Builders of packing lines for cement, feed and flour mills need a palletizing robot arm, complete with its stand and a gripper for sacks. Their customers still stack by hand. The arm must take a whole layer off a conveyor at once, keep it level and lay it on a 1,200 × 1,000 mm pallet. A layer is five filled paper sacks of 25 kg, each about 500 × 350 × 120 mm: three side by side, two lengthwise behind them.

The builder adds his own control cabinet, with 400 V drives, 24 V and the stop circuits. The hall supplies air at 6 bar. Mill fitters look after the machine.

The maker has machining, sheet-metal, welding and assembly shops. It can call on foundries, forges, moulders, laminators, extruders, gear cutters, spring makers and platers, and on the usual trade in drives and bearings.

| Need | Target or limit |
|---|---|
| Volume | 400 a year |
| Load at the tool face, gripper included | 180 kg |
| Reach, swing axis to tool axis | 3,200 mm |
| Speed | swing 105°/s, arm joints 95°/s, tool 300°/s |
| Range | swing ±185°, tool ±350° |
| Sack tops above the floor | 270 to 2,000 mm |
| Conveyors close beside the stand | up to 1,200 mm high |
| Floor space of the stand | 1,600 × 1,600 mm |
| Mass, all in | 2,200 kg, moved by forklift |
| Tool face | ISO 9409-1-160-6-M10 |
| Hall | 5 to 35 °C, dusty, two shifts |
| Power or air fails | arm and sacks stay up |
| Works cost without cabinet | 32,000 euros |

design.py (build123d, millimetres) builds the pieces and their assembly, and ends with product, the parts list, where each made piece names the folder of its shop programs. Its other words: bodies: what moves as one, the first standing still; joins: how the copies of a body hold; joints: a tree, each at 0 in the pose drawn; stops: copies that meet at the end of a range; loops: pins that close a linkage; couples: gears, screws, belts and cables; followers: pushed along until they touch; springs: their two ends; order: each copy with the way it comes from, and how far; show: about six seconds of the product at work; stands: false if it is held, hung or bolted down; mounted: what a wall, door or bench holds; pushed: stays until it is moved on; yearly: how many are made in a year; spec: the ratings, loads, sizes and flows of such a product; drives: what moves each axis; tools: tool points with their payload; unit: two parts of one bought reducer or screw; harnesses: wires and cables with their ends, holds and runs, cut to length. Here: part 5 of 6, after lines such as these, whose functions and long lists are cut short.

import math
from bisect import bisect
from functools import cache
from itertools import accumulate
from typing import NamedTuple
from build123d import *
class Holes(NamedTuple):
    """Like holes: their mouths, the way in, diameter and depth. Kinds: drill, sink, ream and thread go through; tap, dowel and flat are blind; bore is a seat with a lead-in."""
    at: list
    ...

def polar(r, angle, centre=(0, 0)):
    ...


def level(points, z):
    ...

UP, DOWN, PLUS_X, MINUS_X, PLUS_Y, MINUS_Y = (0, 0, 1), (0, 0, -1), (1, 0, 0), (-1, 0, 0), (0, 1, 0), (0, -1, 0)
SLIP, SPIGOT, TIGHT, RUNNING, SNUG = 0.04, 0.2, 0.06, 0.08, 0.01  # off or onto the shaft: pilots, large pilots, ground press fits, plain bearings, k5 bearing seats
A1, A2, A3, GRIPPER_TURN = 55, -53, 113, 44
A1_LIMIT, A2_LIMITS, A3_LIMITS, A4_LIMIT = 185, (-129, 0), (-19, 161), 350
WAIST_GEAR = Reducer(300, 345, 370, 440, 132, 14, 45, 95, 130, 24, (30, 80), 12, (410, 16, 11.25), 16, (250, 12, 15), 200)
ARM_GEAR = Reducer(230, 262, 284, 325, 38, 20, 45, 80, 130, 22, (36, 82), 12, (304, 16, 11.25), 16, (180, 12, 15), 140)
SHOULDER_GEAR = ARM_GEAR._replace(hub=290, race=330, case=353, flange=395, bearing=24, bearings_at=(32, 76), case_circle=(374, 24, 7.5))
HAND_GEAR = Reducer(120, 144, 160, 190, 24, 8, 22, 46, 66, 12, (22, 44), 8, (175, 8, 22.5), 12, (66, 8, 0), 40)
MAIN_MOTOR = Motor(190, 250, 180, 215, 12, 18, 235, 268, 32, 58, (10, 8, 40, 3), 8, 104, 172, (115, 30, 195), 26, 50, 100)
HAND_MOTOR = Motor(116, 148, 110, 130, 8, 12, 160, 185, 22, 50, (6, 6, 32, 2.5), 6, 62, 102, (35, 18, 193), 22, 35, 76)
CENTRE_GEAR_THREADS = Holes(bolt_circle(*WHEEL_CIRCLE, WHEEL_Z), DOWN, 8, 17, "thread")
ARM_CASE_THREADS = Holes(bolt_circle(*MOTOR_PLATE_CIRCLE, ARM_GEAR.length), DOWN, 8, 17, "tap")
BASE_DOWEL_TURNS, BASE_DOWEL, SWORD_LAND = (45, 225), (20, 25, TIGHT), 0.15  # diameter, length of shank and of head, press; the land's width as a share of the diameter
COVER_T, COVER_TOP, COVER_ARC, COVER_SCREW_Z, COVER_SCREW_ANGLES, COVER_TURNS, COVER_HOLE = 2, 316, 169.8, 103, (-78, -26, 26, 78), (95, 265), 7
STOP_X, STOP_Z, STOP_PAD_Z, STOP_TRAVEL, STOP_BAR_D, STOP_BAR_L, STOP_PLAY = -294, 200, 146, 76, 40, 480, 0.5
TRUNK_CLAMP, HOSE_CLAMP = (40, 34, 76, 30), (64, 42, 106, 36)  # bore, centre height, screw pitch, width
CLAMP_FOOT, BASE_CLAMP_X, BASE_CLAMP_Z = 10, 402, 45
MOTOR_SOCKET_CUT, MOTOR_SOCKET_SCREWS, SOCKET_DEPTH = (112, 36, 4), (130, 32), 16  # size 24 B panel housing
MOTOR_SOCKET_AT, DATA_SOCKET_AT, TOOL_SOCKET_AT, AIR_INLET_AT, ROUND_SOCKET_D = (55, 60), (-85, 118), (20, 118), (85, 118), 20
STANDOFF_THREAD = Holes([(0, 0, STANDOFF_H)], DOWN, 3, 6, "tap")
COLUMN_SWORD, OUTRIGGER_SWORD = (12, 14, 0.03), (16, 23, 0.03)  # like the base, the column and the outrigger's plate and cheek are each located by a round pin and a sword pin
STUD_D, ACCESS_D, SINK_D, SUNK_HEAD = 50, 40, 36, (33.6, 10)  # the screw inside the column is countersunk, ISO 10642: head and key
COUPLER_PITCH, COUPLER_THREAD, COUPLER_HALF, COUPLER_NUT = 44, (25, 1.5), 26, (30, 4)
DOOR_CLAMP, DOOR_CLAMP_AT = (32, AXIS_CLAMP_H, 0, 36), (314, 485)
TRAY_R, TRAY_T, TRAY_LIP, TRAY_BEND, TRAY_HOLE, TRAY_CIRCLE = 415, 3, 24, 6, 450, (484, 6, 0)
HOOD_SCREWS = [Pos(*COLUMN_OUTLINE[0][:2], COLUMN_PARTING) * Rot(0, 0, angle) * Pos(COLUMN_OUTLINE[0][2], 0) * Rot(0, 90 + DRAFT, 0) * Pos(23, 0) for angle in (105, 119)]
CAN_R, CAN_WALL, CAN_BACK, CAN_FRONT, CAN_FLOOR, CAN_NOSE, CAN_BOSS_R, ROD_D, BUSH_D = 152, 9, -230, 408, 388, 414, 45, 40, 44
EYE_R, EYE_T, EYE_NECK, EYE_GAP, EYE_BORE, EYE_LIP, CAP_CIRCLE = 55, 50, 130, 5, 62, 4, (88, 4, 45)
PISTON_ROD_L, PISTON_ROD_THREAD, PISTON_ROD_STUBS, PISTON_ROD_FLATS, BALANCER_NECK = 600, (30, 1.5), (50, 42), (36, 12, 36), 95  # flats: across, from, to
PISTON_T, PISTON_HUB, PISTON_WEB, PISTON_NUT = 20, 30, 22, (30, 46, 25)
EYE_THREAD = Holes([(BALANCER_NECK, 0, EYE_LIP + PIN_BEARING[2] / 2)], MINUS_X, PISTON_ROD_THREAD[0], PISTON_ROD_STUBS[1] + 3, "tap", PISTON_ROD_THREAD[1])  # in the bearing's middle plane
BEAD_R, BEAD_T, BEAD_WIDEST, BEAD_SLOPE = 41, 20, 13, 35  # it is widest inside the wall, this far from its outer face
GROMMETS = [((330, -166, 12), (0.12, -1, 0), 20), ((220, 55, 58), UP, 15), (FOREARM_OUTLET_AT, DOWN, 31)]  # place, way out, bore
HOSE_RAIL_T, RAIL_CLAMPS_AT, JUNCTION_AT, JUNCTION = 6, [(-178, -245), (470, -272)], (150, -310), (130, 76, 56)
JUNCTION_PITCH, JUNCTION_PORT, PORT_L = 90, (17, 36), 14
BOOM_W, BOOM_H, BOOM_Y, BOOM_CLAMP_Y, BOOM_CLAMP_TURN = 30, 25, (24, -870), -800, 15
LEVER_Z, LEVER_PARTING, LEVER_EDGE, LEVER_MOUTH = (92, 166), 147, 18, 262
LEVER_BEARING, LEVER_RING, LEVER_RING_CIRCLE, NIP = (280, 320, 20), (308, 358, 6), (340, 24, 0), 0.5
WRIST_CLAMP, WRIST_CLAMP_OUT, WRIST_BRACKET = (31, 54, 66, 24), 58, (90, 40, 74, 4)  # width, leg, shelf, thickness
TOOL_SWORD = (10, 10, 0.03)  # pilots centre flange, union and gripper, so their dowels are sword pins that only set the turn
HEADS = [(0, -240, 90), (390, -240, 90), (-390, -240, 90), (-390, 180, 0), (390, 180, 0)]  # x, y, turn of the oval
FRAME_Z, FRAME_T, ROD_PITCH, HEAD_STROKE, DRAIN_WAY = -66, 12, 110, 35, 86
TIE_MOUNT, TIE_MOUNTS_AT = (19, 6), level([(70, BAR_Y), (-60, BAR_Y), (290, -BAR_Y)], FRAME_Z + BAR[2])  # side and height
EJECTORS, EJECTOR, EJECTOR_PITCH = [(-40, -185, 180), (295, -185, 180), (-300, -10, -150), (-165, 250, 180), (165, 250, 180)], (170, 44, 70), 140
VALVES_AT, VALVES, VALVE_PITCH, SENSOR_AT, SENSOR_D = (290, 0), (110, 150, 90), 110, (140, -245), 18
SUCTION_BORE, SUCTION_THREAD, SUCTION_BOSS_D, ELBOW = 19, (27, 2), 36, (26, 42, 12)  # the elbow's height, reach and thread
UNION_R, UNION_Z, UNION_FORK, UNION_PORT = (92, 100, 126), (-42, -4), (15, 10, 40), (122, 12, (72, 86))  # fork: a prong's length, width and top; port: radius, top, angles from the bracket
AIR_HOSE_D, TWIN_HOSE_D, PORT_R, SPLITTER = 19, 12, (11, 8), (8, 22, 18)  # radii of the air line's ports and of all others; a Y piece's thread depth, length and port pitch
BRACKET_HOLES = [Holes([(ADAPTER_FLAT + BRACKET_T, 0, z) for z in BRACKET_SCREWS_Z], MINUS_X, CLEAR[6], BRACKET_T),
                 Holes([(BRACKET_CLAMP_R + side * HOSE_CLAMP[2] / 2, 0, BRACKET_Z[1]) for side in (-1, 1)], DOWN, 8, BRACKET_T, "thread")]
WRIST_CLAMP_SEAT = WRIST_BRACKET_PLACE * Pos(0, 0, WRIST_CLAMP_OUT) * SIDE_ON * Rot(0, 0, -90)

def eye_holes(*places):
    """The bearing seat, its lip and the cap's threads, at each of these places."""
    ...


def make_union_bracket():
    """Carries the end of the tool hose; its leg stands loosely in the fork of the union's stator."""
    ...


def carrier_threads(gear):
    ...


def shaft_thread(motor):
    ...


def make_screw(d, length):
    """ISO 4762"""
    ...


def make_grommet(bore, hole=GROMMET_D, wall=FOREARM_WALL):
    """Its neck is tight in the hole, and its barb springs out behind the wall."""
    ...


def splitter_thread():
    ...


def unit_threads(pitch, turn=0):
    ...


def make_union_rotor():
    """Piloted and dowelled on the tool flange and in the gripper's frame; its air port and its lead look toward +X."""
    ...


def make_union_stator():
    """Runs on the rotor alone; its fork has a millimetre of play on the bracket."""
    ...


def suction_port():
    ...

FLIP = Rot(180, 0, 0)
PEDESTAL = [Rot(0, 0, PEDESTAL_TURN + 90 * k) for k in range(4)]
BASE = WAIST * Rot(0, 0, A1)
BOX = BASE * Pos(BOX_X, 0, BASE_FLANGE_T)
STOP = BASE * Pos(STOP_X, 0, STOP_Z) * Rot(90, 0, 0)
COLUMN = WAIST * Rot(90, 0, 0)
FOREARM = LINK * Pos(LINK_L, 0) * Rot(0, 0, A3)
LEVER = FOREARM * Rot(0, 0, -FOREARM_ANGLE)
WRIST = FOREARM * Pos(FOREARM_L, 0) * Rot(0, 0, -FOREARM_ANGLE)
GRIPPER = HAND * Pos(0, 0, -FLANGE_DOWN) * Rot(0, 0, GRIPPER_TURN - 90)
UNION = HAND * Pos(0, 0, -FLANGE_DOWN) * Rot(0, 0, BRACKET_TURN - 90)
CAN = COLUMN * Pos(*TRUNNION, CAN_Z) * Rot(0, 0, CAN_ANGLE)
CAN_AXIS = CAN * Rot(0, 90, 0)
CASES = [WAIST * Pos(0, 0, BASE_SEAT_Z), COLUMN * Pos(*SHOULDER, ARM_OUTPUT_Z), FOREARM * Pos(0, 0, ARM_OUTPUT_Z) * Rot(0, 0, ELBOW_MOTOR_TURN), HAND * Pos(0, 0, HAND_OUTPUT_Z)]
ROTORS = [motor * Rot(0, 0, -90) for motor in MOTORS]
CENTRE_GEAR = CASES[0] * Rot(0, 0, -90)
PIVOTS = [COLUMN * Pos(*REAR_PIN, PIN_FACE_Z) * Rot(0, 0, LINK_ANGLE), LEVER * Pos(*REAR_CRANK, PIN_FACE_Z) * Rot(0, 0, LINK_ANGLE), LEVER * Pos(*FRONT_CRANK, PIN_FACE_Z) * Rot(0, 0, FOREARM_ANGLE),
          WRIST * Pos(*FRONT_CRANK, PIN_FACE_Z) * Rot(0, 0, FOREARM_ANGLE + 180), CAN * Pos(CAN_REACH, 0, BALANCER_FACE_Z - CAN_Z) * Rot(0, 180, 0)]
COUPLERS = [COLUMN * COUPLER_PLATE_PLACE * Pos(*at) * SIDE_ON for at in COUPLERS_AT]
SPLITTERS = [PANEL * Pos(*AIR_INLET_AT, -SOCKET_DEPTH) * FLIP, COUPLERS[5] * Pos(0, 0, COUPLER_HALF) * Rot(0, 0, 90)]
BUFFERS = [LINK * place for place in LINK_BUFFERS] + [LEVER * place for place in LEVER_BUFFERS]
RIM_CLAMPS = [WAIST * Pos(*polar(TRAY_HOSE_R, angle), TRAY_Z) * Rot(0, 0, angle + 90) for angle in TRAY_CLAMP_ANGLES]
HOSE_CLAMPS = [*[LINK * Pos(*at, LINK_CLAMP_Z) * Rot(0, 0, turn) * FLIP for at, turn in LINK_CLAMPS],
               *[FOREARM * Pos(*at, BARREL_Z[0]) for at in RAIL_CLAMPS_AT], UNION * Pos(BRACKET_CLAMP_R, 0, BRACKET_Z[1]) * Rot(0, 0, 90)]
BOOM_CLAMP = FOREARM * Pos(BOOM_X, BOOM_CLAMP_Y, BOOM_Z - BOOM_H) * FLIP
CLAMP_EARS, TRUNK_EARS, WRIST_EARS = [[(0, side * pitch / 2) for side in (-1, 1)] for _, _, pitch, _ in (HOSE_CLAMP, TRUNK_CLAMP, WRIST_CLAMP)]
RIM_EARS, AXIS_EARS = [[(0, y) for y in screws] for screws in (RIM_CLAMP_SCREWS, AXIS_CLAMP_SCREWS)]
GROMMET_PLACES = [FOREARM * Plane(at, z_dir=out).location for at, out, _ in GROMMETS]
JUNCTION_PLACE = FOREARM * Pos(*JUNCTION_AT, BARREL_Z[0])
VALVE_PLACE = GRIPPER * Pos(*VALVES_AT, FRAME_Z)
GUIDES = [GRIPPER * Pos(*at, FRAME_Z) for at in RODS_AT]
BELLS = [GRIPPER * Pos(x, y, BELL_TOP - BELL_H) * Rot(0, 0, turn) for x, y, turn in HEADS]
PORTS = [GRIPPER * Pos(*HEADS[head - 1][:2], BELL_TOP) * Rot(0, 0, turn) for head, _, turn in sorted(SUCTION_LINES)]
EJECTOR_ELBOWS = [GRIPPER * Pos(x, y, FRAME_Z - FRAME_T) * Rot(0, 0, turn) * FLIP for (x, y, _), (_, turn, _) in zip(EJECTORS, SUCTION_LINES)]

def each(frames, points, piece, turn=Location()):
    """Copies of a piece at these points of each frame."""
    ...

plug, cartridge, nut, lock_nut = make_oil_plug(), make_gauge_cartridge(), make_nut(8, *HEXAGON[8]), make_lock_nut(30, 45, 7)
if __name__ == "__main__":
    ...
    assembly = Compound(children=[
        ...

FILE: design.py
        *each([WRIST * WRIST_CLAMP_SEAT], level(WRIST_EARS, -WRIST_BRACKET[3]), nut, FLIP),  # Wrist clamp nut
        *each(RIM_CLAMPS, level(RIM_EARS, CLAMP_FOOT), make_screw(8, 25)),  # Rim clamp screw
        *each(RIM_CLAMPS, level(RIM_EARS, -TRAY_T), nut, FLIP),  # Rim clamp nut
        *each(HOSE_CLAMPS[:4], level(CLAMP_EARS, CLAMP_FOOT), make_screw(8, 25)),  # Hose clamp screw
        *each(HOSE_CLAMPS[2:4], level(CLAMP_EARS, -HOSE_RAIL_T), nut, FLIP),  # Hose clamp nut
        *each([BOOM_CLAMP], level(CLAMP_EARS, CLAMP_FOOT), make_screw(8, 45)),  # Boom clamp screw
        *each([BOOM_CLAMP], level(CLAMP_EARS, -BOOM_H), nut, FLIP),  # Boom clamp nut
        *each(HOSE_CLAMPS[4:], level(CLAMP_EARS, CLAMP_FOOT), make_screw(8, 20)),  # Bracket clamp screw
        UNION * make_union_bracket(),  # Union bracket-1
        *each([UNION], BRACKET_HOLES[0].at, make_screw(6, 16), Rot(0, 90, 0)),  # Union bracket screw
        UNION * make_union_stator(),  # Union stator-1
        GRIPPER * make_union_rotor(),  # Union rotor-1
        GROMMET_PLACES[0] * make_grommet(GROMMETS[0][2]),  # Entry grommet-1
        GROMMET_PLACES[1] * make_grommet(GROMMETS[1][2]),  # Elbow grommet-1
        GROMMET_PLACES[2] * make_grommet(GROMMETS[2][2], wall=BEAD_T),  # Wrist grommet-1
    ])


# The list of pieces

ORANGE, CHARCOAL, BLACK, CARBON = "#e8641e paint", "#2e3032 paint", "#1e1f20 paint", "#38322b paint"
STEEL, SHEET, ALLOY, TEMPERED, IRON, CAST_ALLOY = "mild steel S235", "steel DC01", "aluminium 6061-T6", "alloy steel 42CrMo4", "ductile iron", "aluminium A356"
# The aluminium castings that carry the arm's loads (forearm, elbow lever, rear rod, wrist housing, spring can) are solution treated and aged to T6 at the foundry.
# The column's ductile iron is EN-GJS-500-14: the root of its horn sees 235 N/mm2 at the rear rod's 73 kN.
MADE = {  # copies, material, finish
    "Foot plate": (4, STEEL, CHARCOAL), "Post": (4, STEEL, CHARCOAL), "Rail": (16, STEEL, CHARCOAL), "Top plate": (1, STEEL, CHARCOAL),
    "Base": (1, IRON, ORANGE), "Base cover": (2, SHEET, BLACK), "Cable tube": (1, "structural steel S355", "blackened steel"), "Stop bar": (1, TEMPERED, "blackened steel"),
    "Stop slider": (1, "steel C45", "blackened steel"), "Stop dog": (1, "structural steel S355", "blackened steel"), "Notch post": (1, "steel C45", "blackened steel"),
    "Buffer": (5, "rubber NBR", "#d9702e rubber"), "Waist buffer": (2, "rubber NBR", "#d9702e rubber"),
    "Connector box": (1, CAST_ALLOY, BLACK), "Box lid": (1, STEEL, BLACK), "Resolver board": (1, "FR4", "green plastic"),
    "Waist pinion": (1, "case-hardening steel 16MnCr5", "steel"), "Waist wheel": (1, "case-hardening steel 16MnCr5", "steel"), "Motor plate": (2, ALLOY, "aluminium"),
    "Turntable": (1, IRON, ORANGE), "Column": (1, IRON, ORANGE), "Hose tray": (1, SHEET, ORANGE), "Fork pocket": (2, STEEL, "zinc steel"), "Outrigger plate": (1, "structural steel S355", ORANGE), "Outrigger cheek": (1, "structural steel S355", ORANGE),
    "Spring can": (1, CAST_ALLOY, CHARCOAL), "Can lid": (1, STEEL, CHARCOAL), "Piston rod": (1, TEMPERED, "chrome"), "Spring plate": (1, "aluminium 7075-T6", "aluminium"), "Trunnion pin": (2, TEMPERED, "blackened steel"),
    "Outer spring": (1, "spring steel", "blackened steel"), "Inner spring": (1, "spring steel", "blackened steel"), "Outer seat": (2, "steel C45", "zinc steel"), "Inner seat": (2, "steel C45", "zinc steel"),
    "Balancer eye": (1, "steel C45", CHARCOAL), "Balancer pin": (2, TEMPERED, "blackened steel"),
    "Link arm": (1, IRON, ORANGE), "Hub cover": (2, SHEET, ORANGE), "Forearm": (1, CAST_ALLOY, CARBON), "Hose rail": (1, ALLOY, BLACK), "Hose boom": (1, ALLOY, CARBON),
    "Elbow lever": (1, CAST_ALLOY, ORANGE), "Lever hub": (1, "steel C45", "blackened steel"), "Lever ring": (1, STEEL, "blackened steel"),
    "Rear rod": (1, CAST_ALLOY, ORANGE), "Rod eye": (2, ALLOY, CARBON), "Front rod tube": (1, ALLOY, CARBON), "Pivot pin": (3, TEMPERED, "blackened steel"), "Pivot cap": (5, ALLOY, ORANGE),
    "Wrist housing": (1, CAST_ALLOY, ORANGE), "Wrist shaft": (1, TEMPERED, ORANGE), "Wrist sleeve": (1, TEMPERED, "blackened steel"), "Wrist adapter": (1, ALLOY, ORANGE), "Tool flange": (1, "steel C45", "blackened steel"),
    "Union bracket": (1, STEEL, BLACK), "Gripper frame": (1, ALLOY, "aluminium"), "Frame bar": (2, ALLOY, "aluminium"), "Head guide": (10, ALLOY, "aluminium"),
    "Guide rod": (10, "stainless steel 303", "stainless steel"), "Head spring": (10, "spring steel", "zinc steel"), "Rod bridge": (5, ALLOY, "aluminium"),
    "Suction bell": (5, CAST_ALLOY, "#eda514 paint"), "Bell ring": (5, ALLOY, BLACK), "Skirt": (5, "foam", "#c8503c rubber"), "Hub ring": (1, STEEL, "blackened steel"),
    "Rod guide": (1, ALLOY, "aluminium"), "Floor plate": (1, ALLOY, "aluminium"), "Coupler plate": (1, SHEET, "zinc steel"), "Wrist bracket": (1, STEEL, "zinc steel")}


def male(d, pitch, z0, z1):
    return [{"male": True, "d": d, "pitch": pitch, "from": [0, 0, z0], "to": [0, 0, z1]}]


def female(holes):
    return [{"male": False, "d": holes.d, "pitch": holes.pitch, "from": list(at), "to": list(Vector(at) + Vector(holes.along) * holes.depth)} for at in holes.at]


def nut_thread(d, pitch, height):
    return female(Holes([(0, 0, 0)], UP, d, height, "thread", pitch))


def unit(count, name, grams=None, material=TEMPERED, finish="steel", threads=None, **words):
    return count, {"bought": name, "material": material, "finish": finish, **words, **({"grams": grams} if grams else {}), **({"threads": threads} if threads else {})}


def seal(count, name, rubber="NBR"):
    return unit(count, name, None, f"rubber {rubber}", "black rubber")


def locating_pin(count, sizes, head):
    d, length, press = sizes
    return unit(count, f"hardened and ground locating dowel {d} x {2 * length}, shank {d + press:g}, {head} head {d - SLIP:g}")


def reducer_parts(size, count, name, gear, grams, case_threads=None, input_threads=None):
    case, carrier, bearing, pinion = grams
    return {f"{size} reducer case": unit(count, name, case, finish="blackened steel", threads=case_threads), f"{size} reducer carrier": unit(count, name, carrier, threads=female(carrier_threads(gear))),
            f"{size} reducer bearing": unit(2 * count, name, bearing, "bearing steel 100Cr6"), f"{size} reducer seal": seal(count, name), f"{size} reducer input": unit(count, name, pinion, threads=input_threads)}


def motor_parts(size, count, name, motor, grams):
    housing, stator, rotor, brake, resolver, bearing = grams
    return {f"{size} motor housing": unit(count, name, housing, ALLOY, BLACK), f"{size} motor stator": unit(count, name, stator, "copper", "copper"), f"{size} motor rotor": unit(count, name, rotor, threads=female(shaft_thread(motor))),
            f"{size} motor brake": unit(count, name, brake), f"{size} motor resolver": unit(count, name, resolver),
            **{f"{size} motor {end} bearing": unit(count, name, bearing, "bearing steel 100Cr6") for end in ("front", "rear")}}


# The cap screws of the reducers, the tool flange, the keeper rings, the outrigger and the pins are of class 12.9. All screws, shaft nuts and the balancer's eye are set with threadlocker, the vacuum fittings with sealant.
SCREWS = {  # copies, size
    "Base cover": (8, "M6x12"), "Box": (2, "M8x20"), "Box lid": (10, "M4x12"), "Socket": (4, "M4x10"), "Earth": (1, "M6x30"), "Board": (4, "M3x6"), "Wheel": (6, "M8x30"), "Pinion": (1, "M8x25"),
    "Waist carrier": (12, "M16x65"), "Waist case": (10, "M12x70"), "Dog": (6, "M12x110"), "Arm input": (2, "M8x60"), "Motor plate": (16, "M8x35"), "Shoulder case": (24, "M12x55"), "Elbow case": (16, "M12x150"),
    "Arm carrier": (24, "M16x50"), "Main motor": (12, "M12x40"), "Column": (8, "M16x55"), "Tray": (6, "M8x16"), "Pocket": (6, "M16x30"), "Outrigger": (6, "M16x65"), "Can lid": (4, "M12x35"), "Hub cover": (8, "M6x12"),
    "Lever ring": (24, "M6x20"), "Hub ring": (24, "M6x16"), "Cap": (20, "M6x16"), "Wrist shaft": (4, "M6x16"), "Hand input": (1, "M6x40"), "Hand case": (8, "M8x80"), "Hand motor": (4, "M8x25"),
    "Tool flange": (8, "M12x30"), "Gripper": (6, "M10x100"), "Bar": (8, "M8x30"), "Unit": (12, "M6x20"), "Bridge": (10, "M10x180"), "Bell": (20, "M5x16"), "Hose rail": (2, "M8x20"), "Small rail": (4, "M6x16"),
    "Boom": (2, "M8x40"), "Trunk clamp": (2, "M8x25"), "Rim clamp": (10, "M8x25"), "Hose clamp": (8, "M8x25"), "Bracket clamp": (2, "M8x20"), "Union bracket": (2, "M6x16"), "Boom clamp": (2, "M8x45"),
    "Axis clamp": (2, "M8x35"), "Stop bar": (1, "M8x45"), "Buffer": (5, "M10x25"), "Cheek": (6, "M16x55"), "Outer trunnion": (1, "M16x30"), "Balancer pin": (1, "M16x120"), "Guide": (40, "M6x20"),
    "Crank pin": (1, "M16x40"), "Hood": (2, "M16x25"), "Coupler plate": (2, "M8x16"), "Door clamp": (2, "M8x25"), "Wrist clamp": (2, "M8x25"), "Wrist bracket": (2, "M8x20")}
STANDARD = {
    **{f"{use} screw": (count, f"ISO4762 {size}") for use, (count, size) in SCREWS.items()},
    "Base bolt": (8, "ISO4017 M24x65"), "Base washer": (8, "ISO7089 M24"), "Column dowel": (1, "ISO2338 12x30"),
    "Rim clamp nut": (10, "ISO4032 M8"), "Hose clamp nut": (4, "ISO4032 M8"), "Boom clamp nut": (2, "ISO4032 M8"), "Axis clamp nut": (2, "ISO4032 M8"), "Wrist clamp nut": (2, "ISO4032 M8"),
    "Outrigger dowel": (1, "ISO2338 16x50"), "Cheek dowel": (1, "ISO2338 16x50"),
    "Waist case O-ring": (1, "ORING 365x3"), "Waist face O-ring": (1, "ORING 200x3"), "Arm case O-ring": (2, "ORING 238x3"), "Arm face O-ring": (2, "ORING 140x3"),
    "Hand case O-ring": (1, "ORING 155x3"), "Hand face O-ring": (1, "ORING 40x3"), "Tube O-ring": (1, "ORING 85x3"), "Waist motor O-ring": (1, "ORING 180x2")}
BEARINGS = {"Centre": (2, "ball bearing 61822, 110 x 140 x 16"), "Lever": (2, "thin section bearing 280 x 320 x 20, angular, sealed, of a pair matched back to back with light preload"), "Pivot": (5, "sealed double-row roller bearing NNF 5007, 35 x 62 x 36"),
            "Wrist": (2, "taper roller bearing 32008, 40 x 68 x 19"), "Trunnion": (2, "spherical plain bearing GE 35, 35 x 55 x 25, PTFE lined, sealed")}
ROTARY_UNION = "robot tool rotary union with slip ring for flange ISO 9409-1-160, one air way of 13 mm bore, 10 bar, five contacts 24 V 2 A"
PANEL_THREAD = male(ROUND_SOCKET_D, 1.5, 0, -SOCKET_DEPTH)
BOUGHT = {
    **{name: (count, {"bought": size}) for name, (count, size) in STANDARD.items()},
    **{f"{use} bearing {side}": unit(count, name, None, "bearing steel 100Cr6") for use, (count, name) in BEARINGS.items() for side in ("inner", "outer")},

    **reducer_parts("Waist", 1, "hollow cycloidal reducer, RV-320C size, 35.6:1, 3136 Nm", WAIST_GEAR, (31000, 38000, 3800, 3500), input_threads=female(CENTRE_GEAR_THREADS)),
    **reducer_parts("Shoulder", 1, "cycloidal reducer, RV-700N size, 231:1, 7000 Nm, tilting moment 15000 Nm", SHOULDER_GEAR, (30000, 54000, 3600, 800), female(ARM_CASE_THREADS)),
    **reducer_parts("Arm", 1, "cycloidal reducer, RV-500N size, 231:1, 4900 Nm", ARM_GEAR, (20000, 32000, 2100, 800), female(ARM_CASE_THREADS)),
    **reducer_parts("Hand", 1, "cycloidal reducer, RV-40E size, 81:1, 412 Nm", HAND_GEAR, (4000, 4200, 450, 250)),
    **motor_parts("Main", 3, "AC servomotor 400 V, 7 kW, 22 Nm, 13 A, 3000 rpm, 4000 at most, with 24 V 45 Nm brake and resolver", MAIN_MOTOR, (6500, 12500, 7200, 3000, 300, 400)),
    **motor_parts("Hand", 1, "AC servomotor 400 V, 2.5 kW, 6 Nm, 5 A, 4000 rpm, 4500 at most, with 24 V 12 Nm brake and resolver", HAND_MOTOR, (1900, 3200, 1800, 700, 150, 150)),
    "Main key": unit(3, "parallel key DIN6885 A 10 x 8 x 40", material="steel C45"), "Hand key": unit(1, "parallel key DIN6885 A 6 x 6 x 32", material="steel C45"),
    "Pinion washer": unit(1, "shaft end washer 9 x 44 x 4"), "Earth lock washer": unit(1, "serrated lock washer DIN6798 A 6.4", material="spring steel", finish="zinc steel"),
    "Arm sealing washer": unit(2, "bonded seal M8, 8.7 x 14 x 1, nitrile, 400 bar"), "Hand sealing washer": unit(1, "bonded seal M6, 6.7 x 11 x 1, nitrile, 400 bar"),
    "Buffer washer": unit(5, "large washer ISO 7093 M10, 10.5 x 30 x 2.5", material=STEEL, finish="zinc steel"), "Trunnion washer": unit(2, "shaft end washer 17 x 68 x 8"),
    "Bell seal": seal(5, "endless round cord 3 x 800, NBR 50 Shore A"), "Box seal": seal(1, "endless round cord 3 x 860, NBR 50 Shore A"),
    "Tube seal": seal(1, "rotary shaft seal 90 x 110 x 12"), "Wrist seal": seal(2, "rotary shaft seal 50 x 68 x 8"),
    "Arm input seal": seal(2, "rotary shaft seal 50 x 72 x 8, FKM", "FKM"), "Hand input seal": seal(1, "rotary shaft seal 35 x 52 x 7, FKM", "FKM"),  # they run at the motors' speed
    "Guide bush": unit(20, "wrapped bush 20 x 23 x 20, PTFE lined", material="phosphor bronze", finish="bronze"), "Rod bush": unit(2, "wrapped bush 40 x 44 x 40, PTFE lined", material="phosphor bronze", finish="bronze"),
    "Pivot nut": unit(5, "shaft nut KM6, M30x1.5", threads=nut_thread(30, 1.5, 7)), "Wrist nut": unit(1, "shaft nut KM7, M35x1.5", threads=nut_thread(35, 1.5, 8)),
    "Spring plate nut": unit(1, "hexagon nut M30x1.5, 25 high, class 10", threads=nut_thread(30, 1.5, PISTON_NUT[2])),
    "Inner trunnion screw": unit(1, "countersunk screw ISO 10642 M16x65, class 10.9", finish="blackened steel", threads=male(16, 2, -28, -66.2)),
    "Oil plug": unit(10, "screw plug DIN908 M12x1.5 with captive seal", threads=male(12, 1.5, 0, -12)), "Access cap": unit(1, f"blanking cap for a hole of {ACCESS_D}", 4, "LDPE", "light grey plastic"),
    "Gauge cartridge": unit(4, "zeroing gauge cartridge M10x1 with pointed feeler and cap", 15, threads=male(10, 1, 0, -9)), "Floor anchor": unit(16, "resin anchor M20 x 180 with nut and washer", finish="blackened steel"),
    "Base dowel": locating_pin(1, BASE_DOWEL, "round"), "Sword pin": locating_pin(1, BASE_DOWEL, "diamond"), "Column sword pin": locating_pin(1, COLUMN_SWORD, "diamond"),
    "Outrigger sword pin": locating_pin(1, OUTRIGGER_SWORD, "diamond"), "Cheek sword pin": locating_pin(1, OUTRIGGER_SWORD, "diamond"),
    "Carrier dowel": locating_pin(1, TOOL_SWORD, "diamond"), "Tool dowel": locating_pin(2, TOOL_SWORD, "diamond"),
    "Dog dowel": unit(2, "hardened dowel pin ISO 8734 16 m6 x 100"),
    "Crush ring": unit(2, "aluminium honeycomb crash absorber 40.5 x 80 x 80 with steel end plates, pre-crushed, 100 kN over 56 mm", 300, ALLOY, "aluminium"),
    **{f"{use} coupler": unit(count, f"bulkhead coupler, neck M25x1.5, {kind}", grams, "brass C360", "nickel", male(*COUPLER_THREAD, 0, -10) + male(ROUND_SOCKET_D, 1.5, COUPLER_HALF, COUPLER_HALF - 10) * (use == "Air"))
       for use, count, kind, grams in (
        ("Motor", 2, "M23 power, 5 poles and leading earth bonded to the shell, 630 V 28 A", 120), ("Resolver", 2, "M23 signal, 12 poles for 0.08 to 1 mm2", 110),
        ("Bus", 1, "M12 A-coded, 5 poles", 60), ("Air", 1, "13 mm bore, for hose 19 x 13, 10 bar", 110))},
    "Air splitter": unit(2, "push-in Y piece, swivel nut M20x1.5 to two tubes of 12, 10 bar", 50, "brass C360", "nickel", female(splitter_thread())),
    "Coupler nut": unit(6, "earthing lock nut M25x1.5 with cutting edges", None, "brass C360", "nickel", nut_thread(*COUPLER_THREAD, COUPLER_NUT[1])),
    "Door clamp": unit(1, f"hinged cable clamp {DOOR_CLAMP[0]} with rubber insert, tall one-sided foot", 140, "PA6-GF30", "black plastic"),
    "Wrist clamp": unit(1, "hinged conduit clamp NW 23 with strain relief for the cables", 60, "PA6-GF30", "black plastic"),
    "Standoff": unit(4, "hexagon standoff M3 x 10, male and female", 2, "brass C360", "brass", male(3, 0.5, 0, -5) + female(STANDOFF_THREAD)),
    "Motor socket": unit(1, "heavy-duty panel socket 24 B, IP 65, 690 V, with crimp modules: 12 poles 40 A for 1.5 to 6 mm2, 12 poles 10 A, leading earth and screen clamps", 480, ALLOY, "grey paint"),
    "Earth bar": unit(1, "brass earth terminal bar, five ways to 10 mm2", 110, "brass C360", "brass"), "Data socket": unit(1, "panel socket M23, 12 poles", 70, threads=PANEL_THREAD),
    "Tool socket": unit(1, "panel socket M23, 9 poles", 70, threads=PANEL_THREAD), "Air inlet": unit(1, "bulkhead union M20, 13 mm bore, for hose 19 x 13, 10 bar", 60, threads=PANEL_THREAD),
    "Trunk clamp": unit(1, f"hinged cable clamp {TRUNK_CLAMP[0]} with rubber insert", 90, "PA6-GF30", "black plastic"), "Tube guard": unit(2, "cable guard bush for a tube bore of 76", 25, "PA6", "black plastic"),
    "Axis clamp": unit(1, f"hinged cable clamp {TRUNK_CLAMP[0]} with rubber insert, tall one-sided foot", 150, "PA6-GF30", "black plastic"), "Rim clamp": unit(5, "hinged conduit clamp NW 48, one-sided foot", 190, "PA6-GF30", "black plastic"),
    "Hose clamp": unit(5, "hinged conduit clamp NW 48", 180, "PA6-GF30", "black plastic"), "Boom clamp": unit(1, "hinged conduit clamp NW 48, set at an angle on its foot", 190, "PA6-GF30", "black plastic"),
    "Tie mount": unit(3, "self-adhesive cable tie mount 19 x 19", 1, "PA6", "white plastic"),
    "Box grommet": seal(1, "split sealing grommet 56, IP 65, with a way for each line"), **{f"{use} grommet": seal(1, f"split cable grommet 40, bore {bore}") for use, (_, _, bore) in zip(("Entry", "Elbow", "Wrist"), GROMMETS)},
    "Junction box": unit(1, "tool line junction box with M12 coupler and air union of 13 mm bore", 600, ALLOY, "light grey paint", female(unit_threads(JUNCTION_PITCH))),
    "Union stator": unit(1, ROTARY_UNION, 2000, ALLOY, BLACK), "Union rotor": unit(1, ROTARY_UNION, 5200, ALLOY, BLACK),
    "Ejector": unit(5, "multistage vacuum ejector, 6 bar, 600 l/min, 75 kPa, with filter, non-return valve, vacuum switch, 24 V 1 W release valve and silencer", 750, ALLOY, "#27337a paint",
                    female(unit_threads(EJECTOR_PITCH)) + female(suction_port())),
    "Valve terminal": unit(1, "valve terminal, G1/2 inlet, five normally open 3/2 valves, 24 V 12 W, with bus node, six M8 sockets and pressure switch", 1500, ALLOY, "dark grey paint", female(unit_threads(VALVE_PITCH, 90))),
    "Vacuum fitting": unit(10, "swivel hose elbow M27x2 for hose of 19 mm bore, with clip", 40, "PA6-GF30", "grey plastic", male(*SUCTION_THREAD, 0, -ELBOW[2])),
    "Sack sensor": unit(1, "photoelectric sensor M18, 24 V, with lead", 60, "brass C360", "nickel", male(SENSOR_D, 1, 0, -40))}
COUNT = {name: entry[0] for name, entry in {**MADE, **BOUGHT}.items()}
PLANNED_THREADS = {"Piston rod": male(*PISTON_ROD_THREAD, PISTON_ROD_L + 4, PISTON_ROD_L + PISTON_ROD_STUBS[1]) + male(*PISTON_ROD_THREAD, -4, -PISTON_ROD_STUBS[0]),
                   "Balancer eye": female(EYE_THREAD) + female(eye_holes((0, 0))[2])}


def every(*names):
    """All copies of these pieces."""
    return [f"{name}-{k + 1}" for name in names for k in range(COUNT[name])]


def share(k, sets, *names):
    """The copies of these pieces that belong to set k (from 1) of so many like sets."""
    return [f"{name}-{n + 1}" for name in names for n in range((k - 1) * COUNT[name] // sets, k * COUNT[name] // sets)]


def case_of(size):
    return every(*[f"{size} reducer {part}" for part in ("case", "bearing", "seal")])


def stator_of(size, k=1):
    return [f"{size} motor {part}-{k}" for part in ("housing", "stator", "brake", "resolver", "front bearing", "rear bearing")]


def pin_of(*ks):
    pins = ("Pivot pin-1", "Balancer pin-2", "Pivot pin-2", "Pivot pin-3", "Balancer pin-1")
    return [copy for k in ks for copy in (pins[k - 1], f"Pivot bearing inner-{k}", f"Pivot nut-{k}")]


def cap_of(*ks):
    return [copy for k in ks for copy in share(k, 5, "Pivot bearing outer", "Pivot cap", "Cap screw")]


def buffer_of(*ks):
    return [copy for k in ks for copy in share(k, 5, "Buffer", "Buffer washer", "Buffer screw")]


def drive_unit(k):
    return [*case_of(ARM_REDUCERS[k]), *share(k, 2, "Motor plate", "Motor plate screw", "Arm case O-ring", "Arm input seal"), f"Oil plug-{2 * k - 1}", f"Oil plug-{2 * k}", *stator_of("Main", k + 1), *share(k + 1, 3, "Main motor screw")]


FIVE, ARM_REDUCERS = range(1, len(HEADS) + 1), {1: "Shoulder", 2: "Arm"}
COUPLER_COPIES = every("Motor coupler", "Resolver coupler", "Bus coupler", "Air coupler")
BODIES = {
    "base": ["Base-1"],
    "stop slider": ["Stop slider-1"],
    "column": [*every("Column", "Turntable", "Column screw", "Column dowel", "Column sword pin", "Tube seal", "Hose tray", "Tray screw", "Fork pocket", "Pocket screw", "Outrigger plate", "Outrigger cheek", "Outrigger screw", "Trunnion pin", "Waist case O-ring", "Waist motor O-ring", "Waist case screw",
                      "Stop dog", "Dog screw", "Dog dowel", "Shoulder case screw", "Rim clamp", "Rim clamp screw", "Rim clamp nut"), *case_of("Waist"), *stator_of("Main"), *share(1, 3, "Main motor screw"), *drive_unit(1), *pin_of(1),
               *every("Axis clamp", "Axis clamp screw", "Axis clamp nut", "Outrigger dowel", "Outrigger sword pin", "Cheek screw", "Cheek dowel", "Cheek sword pin", "Inner trunnion screw", "Outer trunnion screw", "Trunnion bearing inner", "Access cap"),
               *every("Coupler plate", "Coupler plate screw", "Coupler nut", "Door clamp", "Door clamp screw", "Hood screw"), *COUPLER_COPIES, "Air splitter-2", "Trunnion washer-1", "Oil plug-5", "Gauge cartridge-1", "Gauge cartridge-2"],
    "centre gear": every("Waist reducer input", "Centre bearing inner", "Waist wheel", "Wheel screw"),
    "waist rotor": ["Main motor rotor-1", "Main key-1", *every("Waist pinion", "Pinion washer", "Pinion screw")],
    **{f"{joint} rotor": [f"Main motor rotor-{k + 1}", f"Main key-{k + 1}", f"{ARM_REDUCERS[k]} reducer input-1", f"Arm sealing washer-{k}", f"Arm input screw-{k}"] for k, joint in ((1, "shoulder"), (2, "elbow"))},
    "link arm": [*every("Link arm", "Shoulder reducer carrier", "Arm reducer carrier", "Arm face O-ring", "Arm carrier screw", "Hub cover", "Hub cover screw", "Balancer pin screw"), "Oil plug-7", "Oil plug-8",
                 *buffer_of(1, 2, 3), *pin_of(5), *every("Hose clamp")[:2], *share(1, 2, "Hose clamp screw")],
    "can": [*every("Spring can", "Trunnion bearing outer", "Rod guide", "Rod bush", "Floor plate", "Can lid", "Can lid screw", "Outer spring", "Inner spring"), "Outer seat-1", "Inner seat-1"],
    "balancer rod": [*every("Piston rod", "Spring plate", "Spring plate nut", "Balancer eye"), "Outer seat-2", "Inner seat-2", *cap_of(5)],
    "forearm": [*every("Forearm", "Lever hub", "Lever bearing inner", "Hub ring", "Hub ring screw", "Elbow case screw", "Wrist bearing outer", "Wrist seal", "Hose rail", "Hose rail screw", "Small rail screw", "Junction box", "Hose boom",
                       "Boom screw", "Hose clamp nut", "Boom clamp", "Boom clamp screw", "Boom clamp nut", "Entry grommet", "Elbow grommet", "Wrist grommet"), "Gauge cartridge-3", *drive_unit(2), *every("Hose clamp")[2:4], *share(2, 2, "Hose clamp screw")],
    "lever": [*every("Elbow lever", "Lever bearing outer", "Lever ring", "Lever ring screw", "Crank pin screw"), "Trunnion washer-2", *pin_of(2, 3), *buffer_of(4, 5)],
    "rear rod": ["Rear rod-1", *cap_of(1, 2)],
    "front rod": [*every("Rod eye", "Front rod tube"), *cap_of(3, 4)],
    "wrist": [*every("Wrist housing", "Wrist shaft", "Wrist shaft screw", "Wrist sleeve", "Wrist nut", "Wrist bearing inner", "Wrist adapter", "Hand input seal", "Hand case O-ring", "Hand case screw", "Hand motor screw"),
              *case_of("Hand"), *stator_of("Hand"), *pin_of(4), "Gauge cartridge-4", "Oil plug-10", "Hose clamp-5", *every("Union bracket", "Union bracket screw", "Bracket clamp screw", "Union stator"),
              *every("Wrist bracket", "Wrist bracket screw", "Wrist clamp", "Wrist clamp screw", "Wrist clamp nut")],
    "flange rotor": every("Hand motor rotor", "Hand key", "Hand reducer input", "Hand sealing washer", "Hand input screw"),
    "gripper": [*every("Tool flange", "Hand reducer carrier", "Hand face O-ring", "Tool flange screw", "Carrier dowel", "Tool dowel", "Gripper frame", "Gripper screw", "Frame bar", "Bar screw", "Ejector", "Valve terminal",
                       "Unit screw", "Sack sensor", "Head guide", "Guide bush", "Guide screw", "Head spring", "Union rotor", "Tie mount"), *share(2, 2, "Vacuum fitting"), "Oil plug-9"],
    **{f"head {k}": [*share(k, 5, "Suction bell", "Guide rod", "Rod bridge", "Bridge screw", "Bell seal", "Bell ring", "Bell screw", "Skirt"), f"Vacuum fitting-{k}"] for k in FIVE}}

JOINS = [
    # The pedestal is MAG welded, the front rod is TIG welded in a length jig.
    *[[f"Post-{k}", other, "weld"] for k in range(1, 5) for other in (f"Foot plate-{k}", "Top plate-1", *share(k, 4, "Rail"), *share((k + 2) % 4 + 1, 4, "Rail"))],
    *[[eye, "Front rod tube-1", "weld"] for eye in every("Rod eye")], ["Access cap-1", "Column-1", "snap"],
    *[[copy, seat, "press"] for seat, copies in {
        "Top plate-1": every("Base dowel", "Sword pin"), "Base-1": every("Cable tube", "Notch post"), "Cable tube-1": every("Tube guard"), "Stop bar-1": every("Waist buffer"), "Connector box-1": ["Box grommet-1"],
        "Waist reducer input-1": every("Centre bearing inner"), "Waist reducer carrier-1": every("Centre bearing outer"), "Turntable-1": every("Tube seal", "Column dowel", "Column sword pin", "Outrigger dowel", "Outrigger sword pin", "Dog dowel"),
        "Column-1": ["Pivot pin-1", "Trunnion pin-1"], "Outrigger plate-1": every("Cheek dowel", "Cheek sword pin"), "Outrigger cheek-1": ["Trunnion pin-2"],
        **{guide: share(k + 1, COUNT["Head guide"], "Guide bush") for k, guide in enumerate(every("Head guide"))},
        "Motor plate-1": ["Arm input seal-1"], "Motor plate-2": ["Arm input seal-2"], "Link arm-1": ["Balancer pin-1"], "Spring can-1": every("Trunnion bearing outer", "Rod guide"), "Rod guide-1": every("Rod bush"),
        "Elbow lever-1": ["Balancer pin-2", "Pivot pin-2", *every("Lever bearing outer")], "Lever hub-1": every("Lever bearing inner"),
        "Forearm-1": every("Wrist bearing outer", "Wrist seal", "Entry grommet", "Elbow grommet", "Wrist grommet"), "Wrist housing-1": ["Pivot pin-3"],
        "Wrist adapter-1": ["Hand input seal-1"], "Hand reducer carrier-1": ["Carrier dowel-1"], "Tool flange-1": ["Tool dowel-1"], "Gripper frame-1": ["Tool dowel-2"]}.items() for copy in copies],
    *[[f"Skirt-{k}", f"Bell ring-{k}", "glue"] for k in FIVE], *[[f"Tie mount-{k + 1}", f"Frame bar-{1 + (y > 0)}", "glue"] for k, (_, y, _) in enumerate(TIE_MOUNTS_AT)]]


# Joints

def spot(frame, x=0, y=0, z=0):
    return [round(v, 3) for v in (frame * Pos(x, y, z)).position]


def way(frame, along=UP):
    return [round(v, 6) for v in ((frame * Pos(*along)).position - frame.position).normalized()]


def joint(name, on, moves, frame, travel=None, kind="hinge"):
    return {"name": name, "type": kind, "on": on, "moves": moves, "at": spot(frame), "axis": way(frame), **({"range": travel} if travel else {})}


NEAR, FAR = MINUS_Y, PLUS_Y
EYES = [pivot * Pos(0, 0, EYE_GAP + EYE_T / 2) for pivot in PIVOTS]
# The controller and the lever's stops also keep the forearm within its limits to the level, which two separate ranges can't say
JOINTS = [
    joint("waist", "base", "column", CASES[0] * Pos(0, 0, 65), [A1 - A1_LIMIT, A1 + A1_LIMIT]),
    joint("shoulder", "column", "link arm", CASES[1] * Pos(0, 0, 65), [limit - A2 for limit in A2_LIMITS]),
    joint("elbow", "link arm", "forearm", CASES[2] * Pos(0, 0, 65), [limit - A3 for limit in A3_LIMITS]),
    joint("wrist pitch", "forearm", "wrist", WRIST),
    joint("flange", "wrist", "gripper", CASES[3] * Pos(0, 0, 35), [-A4_LIMIT, A4_LIMIT]),
    joint("lever", "forearm", "lever", LEVER * Pos(0, 0, LEVER_Z[0] + LEVER_BEARING[2])),
    joint("rear rod", "column", "rear rod", EYES[0]), joint("front rod", "lever", "front rod", EYES[2]),
    joint("can", "column", "can", CAN), joint("balancer rod", "can", "balancer rod", CAN_AXIS * Pos(0, 0, CAN_FRONT), [-53, 154], "slide"),  # the link arm's pin sets its stroke
    joint("centre gear", "column", "centre gear", CENTRE_GEAR * Pos(0, 0, 90)),
    *[joint(f"{name} rotor", on, f"{name} rotor", rotor * Pos(0, 0, 80)) for (name, on), rotor in zip((("waist", "column"), ("shoulder", "column"), ("elbow", "forearm"), ("flange", "wrist")), ROTORS)],
    joint("trailing stop", "base", "stop slider", STOP, [-STOP_TRAVEL, STOP_TRAVEL], "slide"),
    *[joint(f"head {k}", "gripper", f"head {k}", bell, [0, HEAD_STROKE], "slide") for k, bell in zip(FIVE, BELLS)]]


# Order of assembly

def put(copies, come=None, travel=120):
    return {"put": [copies] if isinstance(copies, str) else copies, **({"from": list(come), "travel": travel} if come else {})}


def in_turn(come, travel, *steps):
    """Several steps that come from one side."""
    return [put(copies, come, travel) for copies in steps]


def group(name, *steps):
    return {"group": name, "steps": list(steps)}


def motor_group(name, size, k, rotor, *gear):
    return group(name, put([*stator_of(size, k), f"{size} motor rotor-{k}"]), put(f"{size} key-{k}", way(rotor, PLUS_X), 30), *in_turn(way(rotor, DOWN), 70, *gear))


def drive_groups(name, k):
    return [motor_group(f"{name} motor", "Main", k + 1, ROTORS[k], f"{ARM_REDUCERS[k]} reducer input-1", f"Arm sealing washer-{k}", f"Arm input screw-{k}"),
            group(f"{name} plate", put(f"Motor plate-{k}"), put(f"Arm input seal-{k}", FAR), put([f"Oil plug-{2 * k - 1}", f"Oil plug-{2 * k}"], NEAR)),
            group(f"{name} drive", put([*case_of(ARM_REDUCERS[k]), f"{ARM_REDUCERS[k]} reducer carrier-1"]), put(f"Arm face O-ring-{k}", FAR),
                  *in_turn(NEAR, 120, f"Arm case O-ring-{k}", f"@{name} plate", share(k, 2, "Motor plate screw"), f"@{name} motor", share(k + 1, 3, "Main motor screw")))]


def close_pivot(k):
    return in_turn(way(PIVOTS[k - 1]), 70, share(k, 5, "Pivot bearing inner", "Pivot bearing outer"), f"Pivot nut-{k}", f"Pivot cap-{k}", share(k, 5, "Cap screw"))


def fit_buffers(*ks):
    return [step for k in ks for step in in_turn(way(BUFFERS[k - 1]), 60, *buffer_of(k))]


BACK, CAN_TAIL = way(BASE, PLUS_X), way(CAN, MINUS_X)
PEDESTAL_STEPS = [
    put(every("Foot plate")), put(every("Post"), UP), *[put(share(k + 1, 4, "Rail"), way(side, (1, 1, 0))) for k, side in enumerate(PEDESTAL)], *in_turn(UP, 200, "Top plate-1", every("Floor anchor"))]
BASE_STEPS = [
    group("cable tube", put("Cable tube-1"), put("Tube O-ring-1", DOWN, 50)),
    *in_turn(UP, 300, every("Base dowel", "Sword pin"), "Base-1", every("Base washer"), every("Base bolt"), "@cable tube", ["Tube guard-2", "Notch post-1", "Trunk clamp-1"], every("Trunk clamp screw", "Crush ring", "Stop slider"),
             every("Waist buffer")),
    put("Stop bar-1", way(STOP), 540), put("Stop bar screw-1", UP), put(["Oil plug-6", "Tube guard-1"], DOWN),
    *[put(f"Base cover-{k + 1}", way(BASE, (*polar(1, turn), 0)), 420) for k, turn in enumerate(COVER_TURNS)],
    *[put(screw, way(BASE, (*polar(1, angle), 0)), 20) for screw, angle in zip(every("Base cover screw"), [turn + a for turn in COVER_TURNS for a in COVER_SCREW_ANGLES])],
    group("box", put("Connector box-1"), put(every("Standoff"), UP, 200), put("Resolver board-1", way(BOX, (0, *polar(1, 75))), 200), put(every("Board screw"), UP, 200),
          *in_turn(BACK, 40, every("Motor socket", "Data socket", "Tool socket", "Air inlet"), every("Socket screw")), put(["Box grommet-1", "Air splitter-1"], way(BASE, MINUS_X), 30)),
    put("@box", BACK), *in_turn(UP, 200, every("Box screw", "Earth bar"), "Earth lock washer-1", "Earth screw-1")]
COLUMN_STEPS = [
    group("centre gear", put("Waist reducer input-1"), *in_turn(DOWN, 50, *[share(k, 2, "Centre bearing inner", "Centre bearing outer") for k in (2, 1)])),
    group("waist gear", put([*case_of("Waist"), "Waist reducer carrier-1"]), *in_turn(UP, 80, "@centre gear", "Waist case O-ring-1", "Waist wheel-1", every("Wheel screw")), put("Waist face O-ring-1", DOWN)),
    group("tray", put("Hose tray-1"), *in_turn(UP, 60, every("Rim clamp"), every("Rim clamp screw")), put(every("Rim clamp nut"), DOWN)),
    motor_group("waist motor", "Main", 1, ROTORS[0], "Waist pinion-1", "Pinion washer-1", "Pinion screw-1"),
    group("turntable", put("Turntable-1"), *in_turn(UP, 120, [*every("Column dowel", "Column sword pin", "Outrigger dowel", "Outrigger sword pin", "Waist motor O-ring"), "Oil plug-5", "Gauge cartridge-1"], "@waist motor"), put(share(1, 3, "Main motor screw"), UP, 280)),
    group("coupler plate", put("Coupler plate-1"), put(COUPLER_COPIES, way(COUPLERS[0]), 40), put(every("Coupler nut"), way(COUPLERS[0], DOWN), 40), put("Air splitter-2", way(COUPLERS[0]), 20)),
    group("column", put("Column-1"), put("Trunnion pin-1", FAR), *in_turn(NEAR, 450, ["Pivot pin-1", "Inner trunnion screw-1", "Gauge cartridge-2"], "Access cap-1"),
          put("Axis clamp-1", UP), put(every("Axis clamp screw"), FAR), {"put": every("Axis clamp nut"), "path": [[0, -15, 0], [0, 0, 60], [120, 0, 200]]},
          put("Door clamp-1", UP, 300), put(every("Door clamp screw"), NEAR, 40), put("@coupler plate", UP, 200), {"put": every("Coupler plate screw"), "path": [[0, -140, 0], [0, 0, 400]]},
          *[put(screw, way(COLUMN * place), 40) for screw, place in zip(every("Hood screw"), HOOD_SCREWS)],
          *in_turn(DOWN, 300, "@turntable", every("Column screw"), "Tube seal-1", "@tray", every("Tray screw"), "@waist gear", every("Waist case screw"), "Stop dog-1", every("Dog dowel"), every("Dog screw"))),
    put("@column", UP, 300), put(every("Waist carrier screw"), DOWN),
    *drive_groups("shoulder", 1), put("@shoulder drive", FAR, 450), put(every("Shoulder case screw"), FAR)]
LINK_STEPS = [
    group("link arm", put("Link arm-1"), *fit_buffers(1, 2, 3),
          *in_turn(FAR, 180, ["Balancer pin-1", "Oil plug-7", "Oil plug-8", *every("Hose clamp")[:2]], share(1, 2, "Hose clamp screw")), put("Balancer pin screw-1", NEAR, 150)),
    *in_turn(FAR, 200, "@link arm", share(1, 2, "Arm carrier screw"))]
FOREARM_STEPS = [
    group("lever hub", put("Lever hub-1"), *in_turn(NEAR, 100, "Lever ring-1", *[share(k, 2, "Lever bearing inner", "Lever bearing outer") for k in (1, 2)], "Hub ring-1", every("Hub ring screw"), "Elbow lever-1", ["Balancer pin-2", "Pivot pin-2"]),
          *in_turn(FAR, 120, [*every("Lever ring screw"), "Trunnion washer-2"], "Crank pin screw-1"), *fit_buffers(4, 5)),
    group("hose rail", put("Hose rail-1"), *in_turn(NEAR, 60, ["Hose clamp-3", "Hose clamp-4", "Junction box-1"], share(2, 2, "Hose clamp screw")), put([*every("Hose clamp nut"), *share(2, 2, "Small rail screw")], FAR)),
    *drive_groups("elbow", 2),
    group("forearm", put("Forearm-1"), put("Gauge cartridge-3", NEAR), put("@lever hub", NEAR), put("@elbow drive", FAR, 450),
          *[step for k, side in ((1, NEAR), (2, FAR)) for step in in_turn(side, 60, share(k, 2, "Wrist bearing outer", "Wrist bearing inner"), f"Wrist seal-{k}")],
          *[put(grommet, way(place), 30) for grommet, place in zip(every("Entry grommet", "Elbow grommet", "Wrist grommet"), GROMMET_PLACES)],
          *in_turn(FAR, 170, every("Elbow case screw"), "@hose rail", [*every("Hose rail screw"), *share(1, 2, "Small rail screw")], "Hose boom-1", [*every("Boom screw"), "Boom clamp-1"], every("Boom clamp screw")),
          put(every("Boom clamp nut"), NEAR)),
    put("@forearm", NEAR), *in_turn(FAR, 200, share(2, 2, "Arm carrier screw"), every("Hub cover"), every("Hub cover screw"))]
WRIST_STEPS = [
    motor_group("hand motor", "Hand", 1, ROTORS[3], "Hand reducer input-1", "Hand sealing washer-1", "Hand input screw-1"),
    group("hand drive", put("Wrist adapter-1"), *in_turn(UP, 220, "Hand input seal-1", "@hand motor", every("Hand motor screw"))),
    # The carrier's dowel is pressed in on the bench, with the anvil on the carrier's back, so that the reducer's bearings take none of the force.
    group("hand gear", put([*case_of("Hand"), "Hand reducer carrier-1"]), put("Carrier dowel-1", DOWN), put("Hand case O-ring-1", UP), put("Hand face O-ring-1", DOWN)),
    group("wrist bracket", put("Wrist bracket-1"), *in_turn(UP, 60, "Wrist clamp-1", every("Wrist clamp screw")), put(every("Wrist clamp nut"), DOWN)),
    group("wrist", put("Wrist housing-1"), put("Pivot pin-3", NEAR), *in_turn(FAR, 120, "@wrist bracket", every("Wrist bracket screw")),
          *in_turn(DOWN, 240, "@hand drive", "@hand gear", every("Hand case screw"), "Tool flange-1", [*every("Tool flange screw"), "Tool dowel-1", "Oil plug-9"]), put(["Gauge cartridge-4", "Oil plug-10"], FAR)),
    put("@wrist", way(FOREARM, PLUS_X), 250), *in_turn(NEAR, 250, "Wrist shaft-1", every("Wrist shaft screw")), *in_turn(FAR, 100, "Wrist sleeve-1", "Wrist nut-1")]
ROD_STEPS = [
    group("front rod", put("Front rod tube-1"), put("Rod eye-1", way(FOREARM, MINUS_X)), put("Rod eye-2", way(FOREARM, PLUS_X))),
    *in_turn(NEAR, 80, "Rear rod-1", "@front rod"), *[step for k in range(1, 5) for step in close_pivot(k)]]
BALANCER_STEPS = [
    group("outrigger plate", put("Outrigger plate-1"), put(every("Cheek dowel", "Cheek sword pin"), FAR)), {"put": ["@outrigger plate"], "path": [[0, 0, 35], [0, 400, 0]]}, put(every("Outrigger screw"), UP, 70),
    # The springs are closed up in a press. A split spacer, a tool of the fitter's, holds them between nose and eye until the can is on its pins.
    group("spring rod", put("Piston rod-1"), *in_turn(CAN_TAIL, 60, "Spring plate-1", "Spring plate nut-1"), put(["Outer seat-2", "Inner seat-2"], way(CAN, PLUS_X), 700)),
    group("rod guide", put("Rod guide-1"), put("Rod bush-1", way(CAN, PLUS_X)), put("Rod bush-2", CAN_TAIL)),
    group("can", put("Spring can-1"), *[put(share(k, 2, "Trunnion bearing outer", "Trunnion bearing inner"), side) for k, side in ((1, NEAR), (2, FAR))], put("@rod guide", way(CAN, PLUS_X), 330),
          *in_turn(CAN_TAIL, 780, "Floor plate-1", ["Outer seat-1", "Inner seat-1"], every("Outer spring", "Inner spring"), "@spring rod"), put("Balancer eye-1", way(CAN, PLUS_X)), *in_turn(CAN_TAIL, 60, "Can lid-1", every("Can lid screw"))),
    put("@can", FAR, 400), *close_pivot(5),
    group("cheek", put("Outrigger cheek-1"), put("Trunnion pin-2", NEAR), *in_turn(FAR, 60, "Trunnion washer-1", "Outer trunnion screw-1")),
    *in_turn(FAR, 200, "@cheek", [*every("Cheek screw"), "Fork pocket-2"], share(2, 2, "Pocket screw")), *in_turn(NEAR, 200, "Fork pocket-1", share(1, 2, "Pocket screw"))]
GRIPPER_STEPS = [
    *[group(f"head {k}", put(f"Suction bell-{k}"), *in_turn(DOWN, 60, f"Bell seal-{k}", f"Bell ring-{k}"), *in_turn(UP, 160, [*share(k, 5, "Bell screw", "Guide rod"), f"Vacuum fitting-{k}"], share(k, 5, "Head spring")),
            put(f"Skirt-{k}", DOWN)) for k in FIVE],
    *[group(f"guide {k}", put(f"Head guide-{k}"), put(f"Guide bush-{2 * k - 1}", DOWN, 30), put(f"Guide bush-{2 * k}", UP, 30)) for k in range(1, len(GUIDES) + 1)],
    group("gripper", put("Gripper frame-1"), *in_turn(UP, 120, *[f"@guide {k + 1}" for k in range(len(GUIDES))], [*every("Frame bar", "Ejector", "Valve terminal", "Sack sensor"), "Tool dowel-2"]),
          *in_turn(DOWN, 160, [*every("Bar screw", "Unit screw"), *share(2, 2, "Vacuum fitting")], *[f"@head {k}" for k in FIVE]),
          *in_turn(UP, 200, every("Guide screw"), every("Rod bridge", "Tie mount"), every("Bridge screw"))),
    group("union bracket", put("Union bracket-1"), *in_turn(UP, 60, "Hose clamp-5", every("Bracket clamp screw"))),
    *in_turn(way(UNION, PLUS_X), 120, "@union bracket", every("Union bracket screw")), *in_turn(DOWN, 330, every("Union rotor", "Union stator"), "@gripper", every("Gripper screw"))]
CLOSING_STEPS = [*[{"put": [copy], "path": [[0, 0, 10], [250 * v for v in BACK]]} for copy in ("Box seal-1", "Box lid-1")], put(every("Box lid screw"), UP, 20)]


# Wiring. The controller stands in its own cabinet, and its cables end at the sockets of the base.
# Rails: 3 x 400 V from one servo drive an axis (13 A, 40 A peak; flange 5 A, 16 A peak); 24 V 1 A a brake from the cabinet's brake outputs;
#        24 V 0.5 A for the resolver board on the data cable; 24 V 1 A and 6 bar for the gripper.
#        The fuses are in the cabinet. Each motor has its own earth core to the earth bar, which is wired to the socket's leading contact and screwed to the base.
# Motors and brakes: crimp contacts of the motor socket. Resolvers and thermal switches: four twisted pairs and their screen to J2 to J5 of the resolver board, which reports over RS-422.
# Every phase is sheathed and screened; the screens are gripped in the plugs' shells and in the motor socket's clamps. Motor plugs: 1 U, 2 V, 6 W, 4 and 5 the brake; the third place is the leading earth contact.
# M8 plugs, to IEC 61076-2-104: 1 brown +24 V, 2 white release, 3 blue 0 V, 4 black switch.
# Valves, vacuum switches, pressure switch and sack sensor: bus node of the valve terminal, through tool socket, junction box and rotary union.
# Without 24 V the ejectors go on sucking; without air their non-return valves shut, and the vacuum switches stop the robot.
# The stop buttons are on the cabinet and its pendant: they open the drives' contactors and take the 24 V off the brakes, which close by their springs.

def end(on, by, frame, at, out, **words):
    return {"on": on, "by": by, "at": spot(frame, *at), "out": way(frame, out), **words}


def clamped(by, frame, height):
    return {"by": by, "at": spot(frame, z=height), "along": way(frame, PLUS_X)}


def breakout(frame, at, along=PLUS_X):
    return {"at": spot(frame, *at), "along": way(frame, along)}


def led(frame, *points):
    return [spot(frame, *point) for point in points]


def cable(kind, start, finish, cores):
    """start and finish: an end and its pins."""
    return {"kind": kind, "from": start[0], "to": finish[0], "cores": [[net, str(a), str(b), colour, amps] for a, b, (net, colour, amps) in zip(start[1], finish[1], cores)]}


def hose(d, start, finish, colour="blue"):
    return {"kind": f"{colour} PU hose", "d": d, "from": start, "to": finish}


def motor_cores(axis):
    """Three phases, earth and the brake's pair."""
    phases = [(f"{phase}{axis}", colour, 5 if axis == 4 else 13) for phase, colour in zip("UVW", ("brown", "black", "grey"))]
    return [*phases, ("PE", "green-yellow", 0), (f"BRAKE{axis}", "red 0.5 mm2", 1), (f"BRAKE{axis}_0V", "blue 0.5 mm2", 1)]


def resolver_cable(axis, start, finish):
    nets = ("EXCP", "EXCN", *[f"{wave}{axis}{leg}" for wave in ("SIN", "COS") for leg in "PN"], f"HOT{axis}", "GND", "SCREEN")
    return cable("8x0.14 screened robot cable, twisted pairs", (start, IN_TURN), (finish, IN_TURN), [(net, colour, 0.05) for net, colour in zip(nets, CORE_COLOURS)])


def tool_lines(start, finish, hoses=(AIR_HOSE_D,)):
    return [cable("5x0.34 screened robot cable", (f"{start} signal", IN_TURN), (f"{finish} signal", IN_TURN), TOOL_CORES), *[hose(d, f"{start} air", f"{finish} air") for d in hoses]]


def splitter_end(k):
    return end(f"Air splitter-{k}", "fitting", SPLITTERS[k - 1], (0, 0, SPLITTER[1]), UP, row=way(SPLITTERS[k - 1], PLUS_X), pitch=SPLITTER[2])


def trunk_lines():
    """From the base to the first two motors and the coupler plate; each phase is a cable of its own."""
    wires, cables = [], tool_lines("base", "plate", 2 * [TWIN_HOSE_D])
    for axis, size, to in zip(FOUR, (4, 4, 4, 1.5), ("", "", "plate ", "plate ")):
        cores, plug = motor_cores(axis), f"{to}motor {axis}"
        cables += [cable(f"1x{size} screened robot cable 600 V", ("motors", [3 * axis - 2 + k]), (plug, [MOTOR_PINS[k]]), [cores[k]]) for k in range(3)]
        wires += [["PE", f"earth.{axis}", f"{plug}.{MOTOR_PINS[3]}", f"{size} mm2 flex 600 V green-yellow"]]
        cables += [cable("2x0.5 robot cable", ("brakes", (2 * axis - 1, 2 * axis)), (plug, MOTOR_PINS[4:]), cores[4:]), resolver_cable(axis, f"header {axis}", f"{to}resolver {axis}")]
    return {"wires": wires, "cables": cables}


def arm_lines():
    """From the coupler plate to the last two motors and the junction box."""
    cables = tool_lines("plate", "junction")
    for axis, size in ((3, 2.5), (4, 1.5)):
        cables += [cable(f"4x{size}+2x0.5 screened robot cable 600 V", (f"plate motor {axis}", MOTOR_PINS), (f"motor {axis}", MOTOR_PINS), motor_cores(axis)),
                   resolver_cable(axis, f"plate resolver {axis}", f"resolver {axis}")]
    return {"cables": cables}


def plate_ends(side):
    """The plugs on the coupler plate: the trunk's above it (side 1), the arm's below (-1)."""
    lines = [(f"{line} {axis}", "M23", {"keyed": f"{line} insert, coded for axis {axis}"}) for line in ("motor", "resolver") for axis in (3, 4)] + [("signal", "M12 5", {}), ("air", "fitting", {})]
    return {f"plate {line}": end(on, by, frame, (0, 0, side * COUPLER_HALF), (0, 0, side), **words) for (line, by, words), on, frame in zip(lines, COUPLER_COPIES, COUPLERS)}


def jumper(name, start, finish, run, line):
    """A single line on the gripper; its run is a length and points."""
    return {"name": name, "ends": {"a": start, "b": finish}, "runs": [["a", run[0], *led(GRIPPER, *run[1:]), "b"]], "cables": [line]}


def junction_ends(side):
    return {f"junction {line}": end("Junction box-1", by, JUNCTION_PLACE, (side * (JUNCTION[0] / 2 + PORT_L), row * JUNCTION_PORT[0], JUNCTION_PORT[1]), (side, 0, 0))
            for line, by, row in (("signal", "M12 5", 1), ("air", "fitting", -1))}


def valve_end(by, y, z, **words):
    return end("Valve terminal-1", by, VALVE_PLACE, (-VALVES[0] / 2 - PORT_L, y, z), MINUS_X, **words)


def rotor_end(by, y, z):
    return end("Union rotor-1", by, GRIPPER, (UNION_R[2], y, FRAME_Z + z), PLUS_X)

def elbow_end(on, k):
    return end(on, "fitting", (PORTS + EJECTOR_ELBOWS)[k - 1], (ELBOW[1], 0, ELBOW[0]), PLUS_X, drawn=f"Vacuum fitting-{k}")
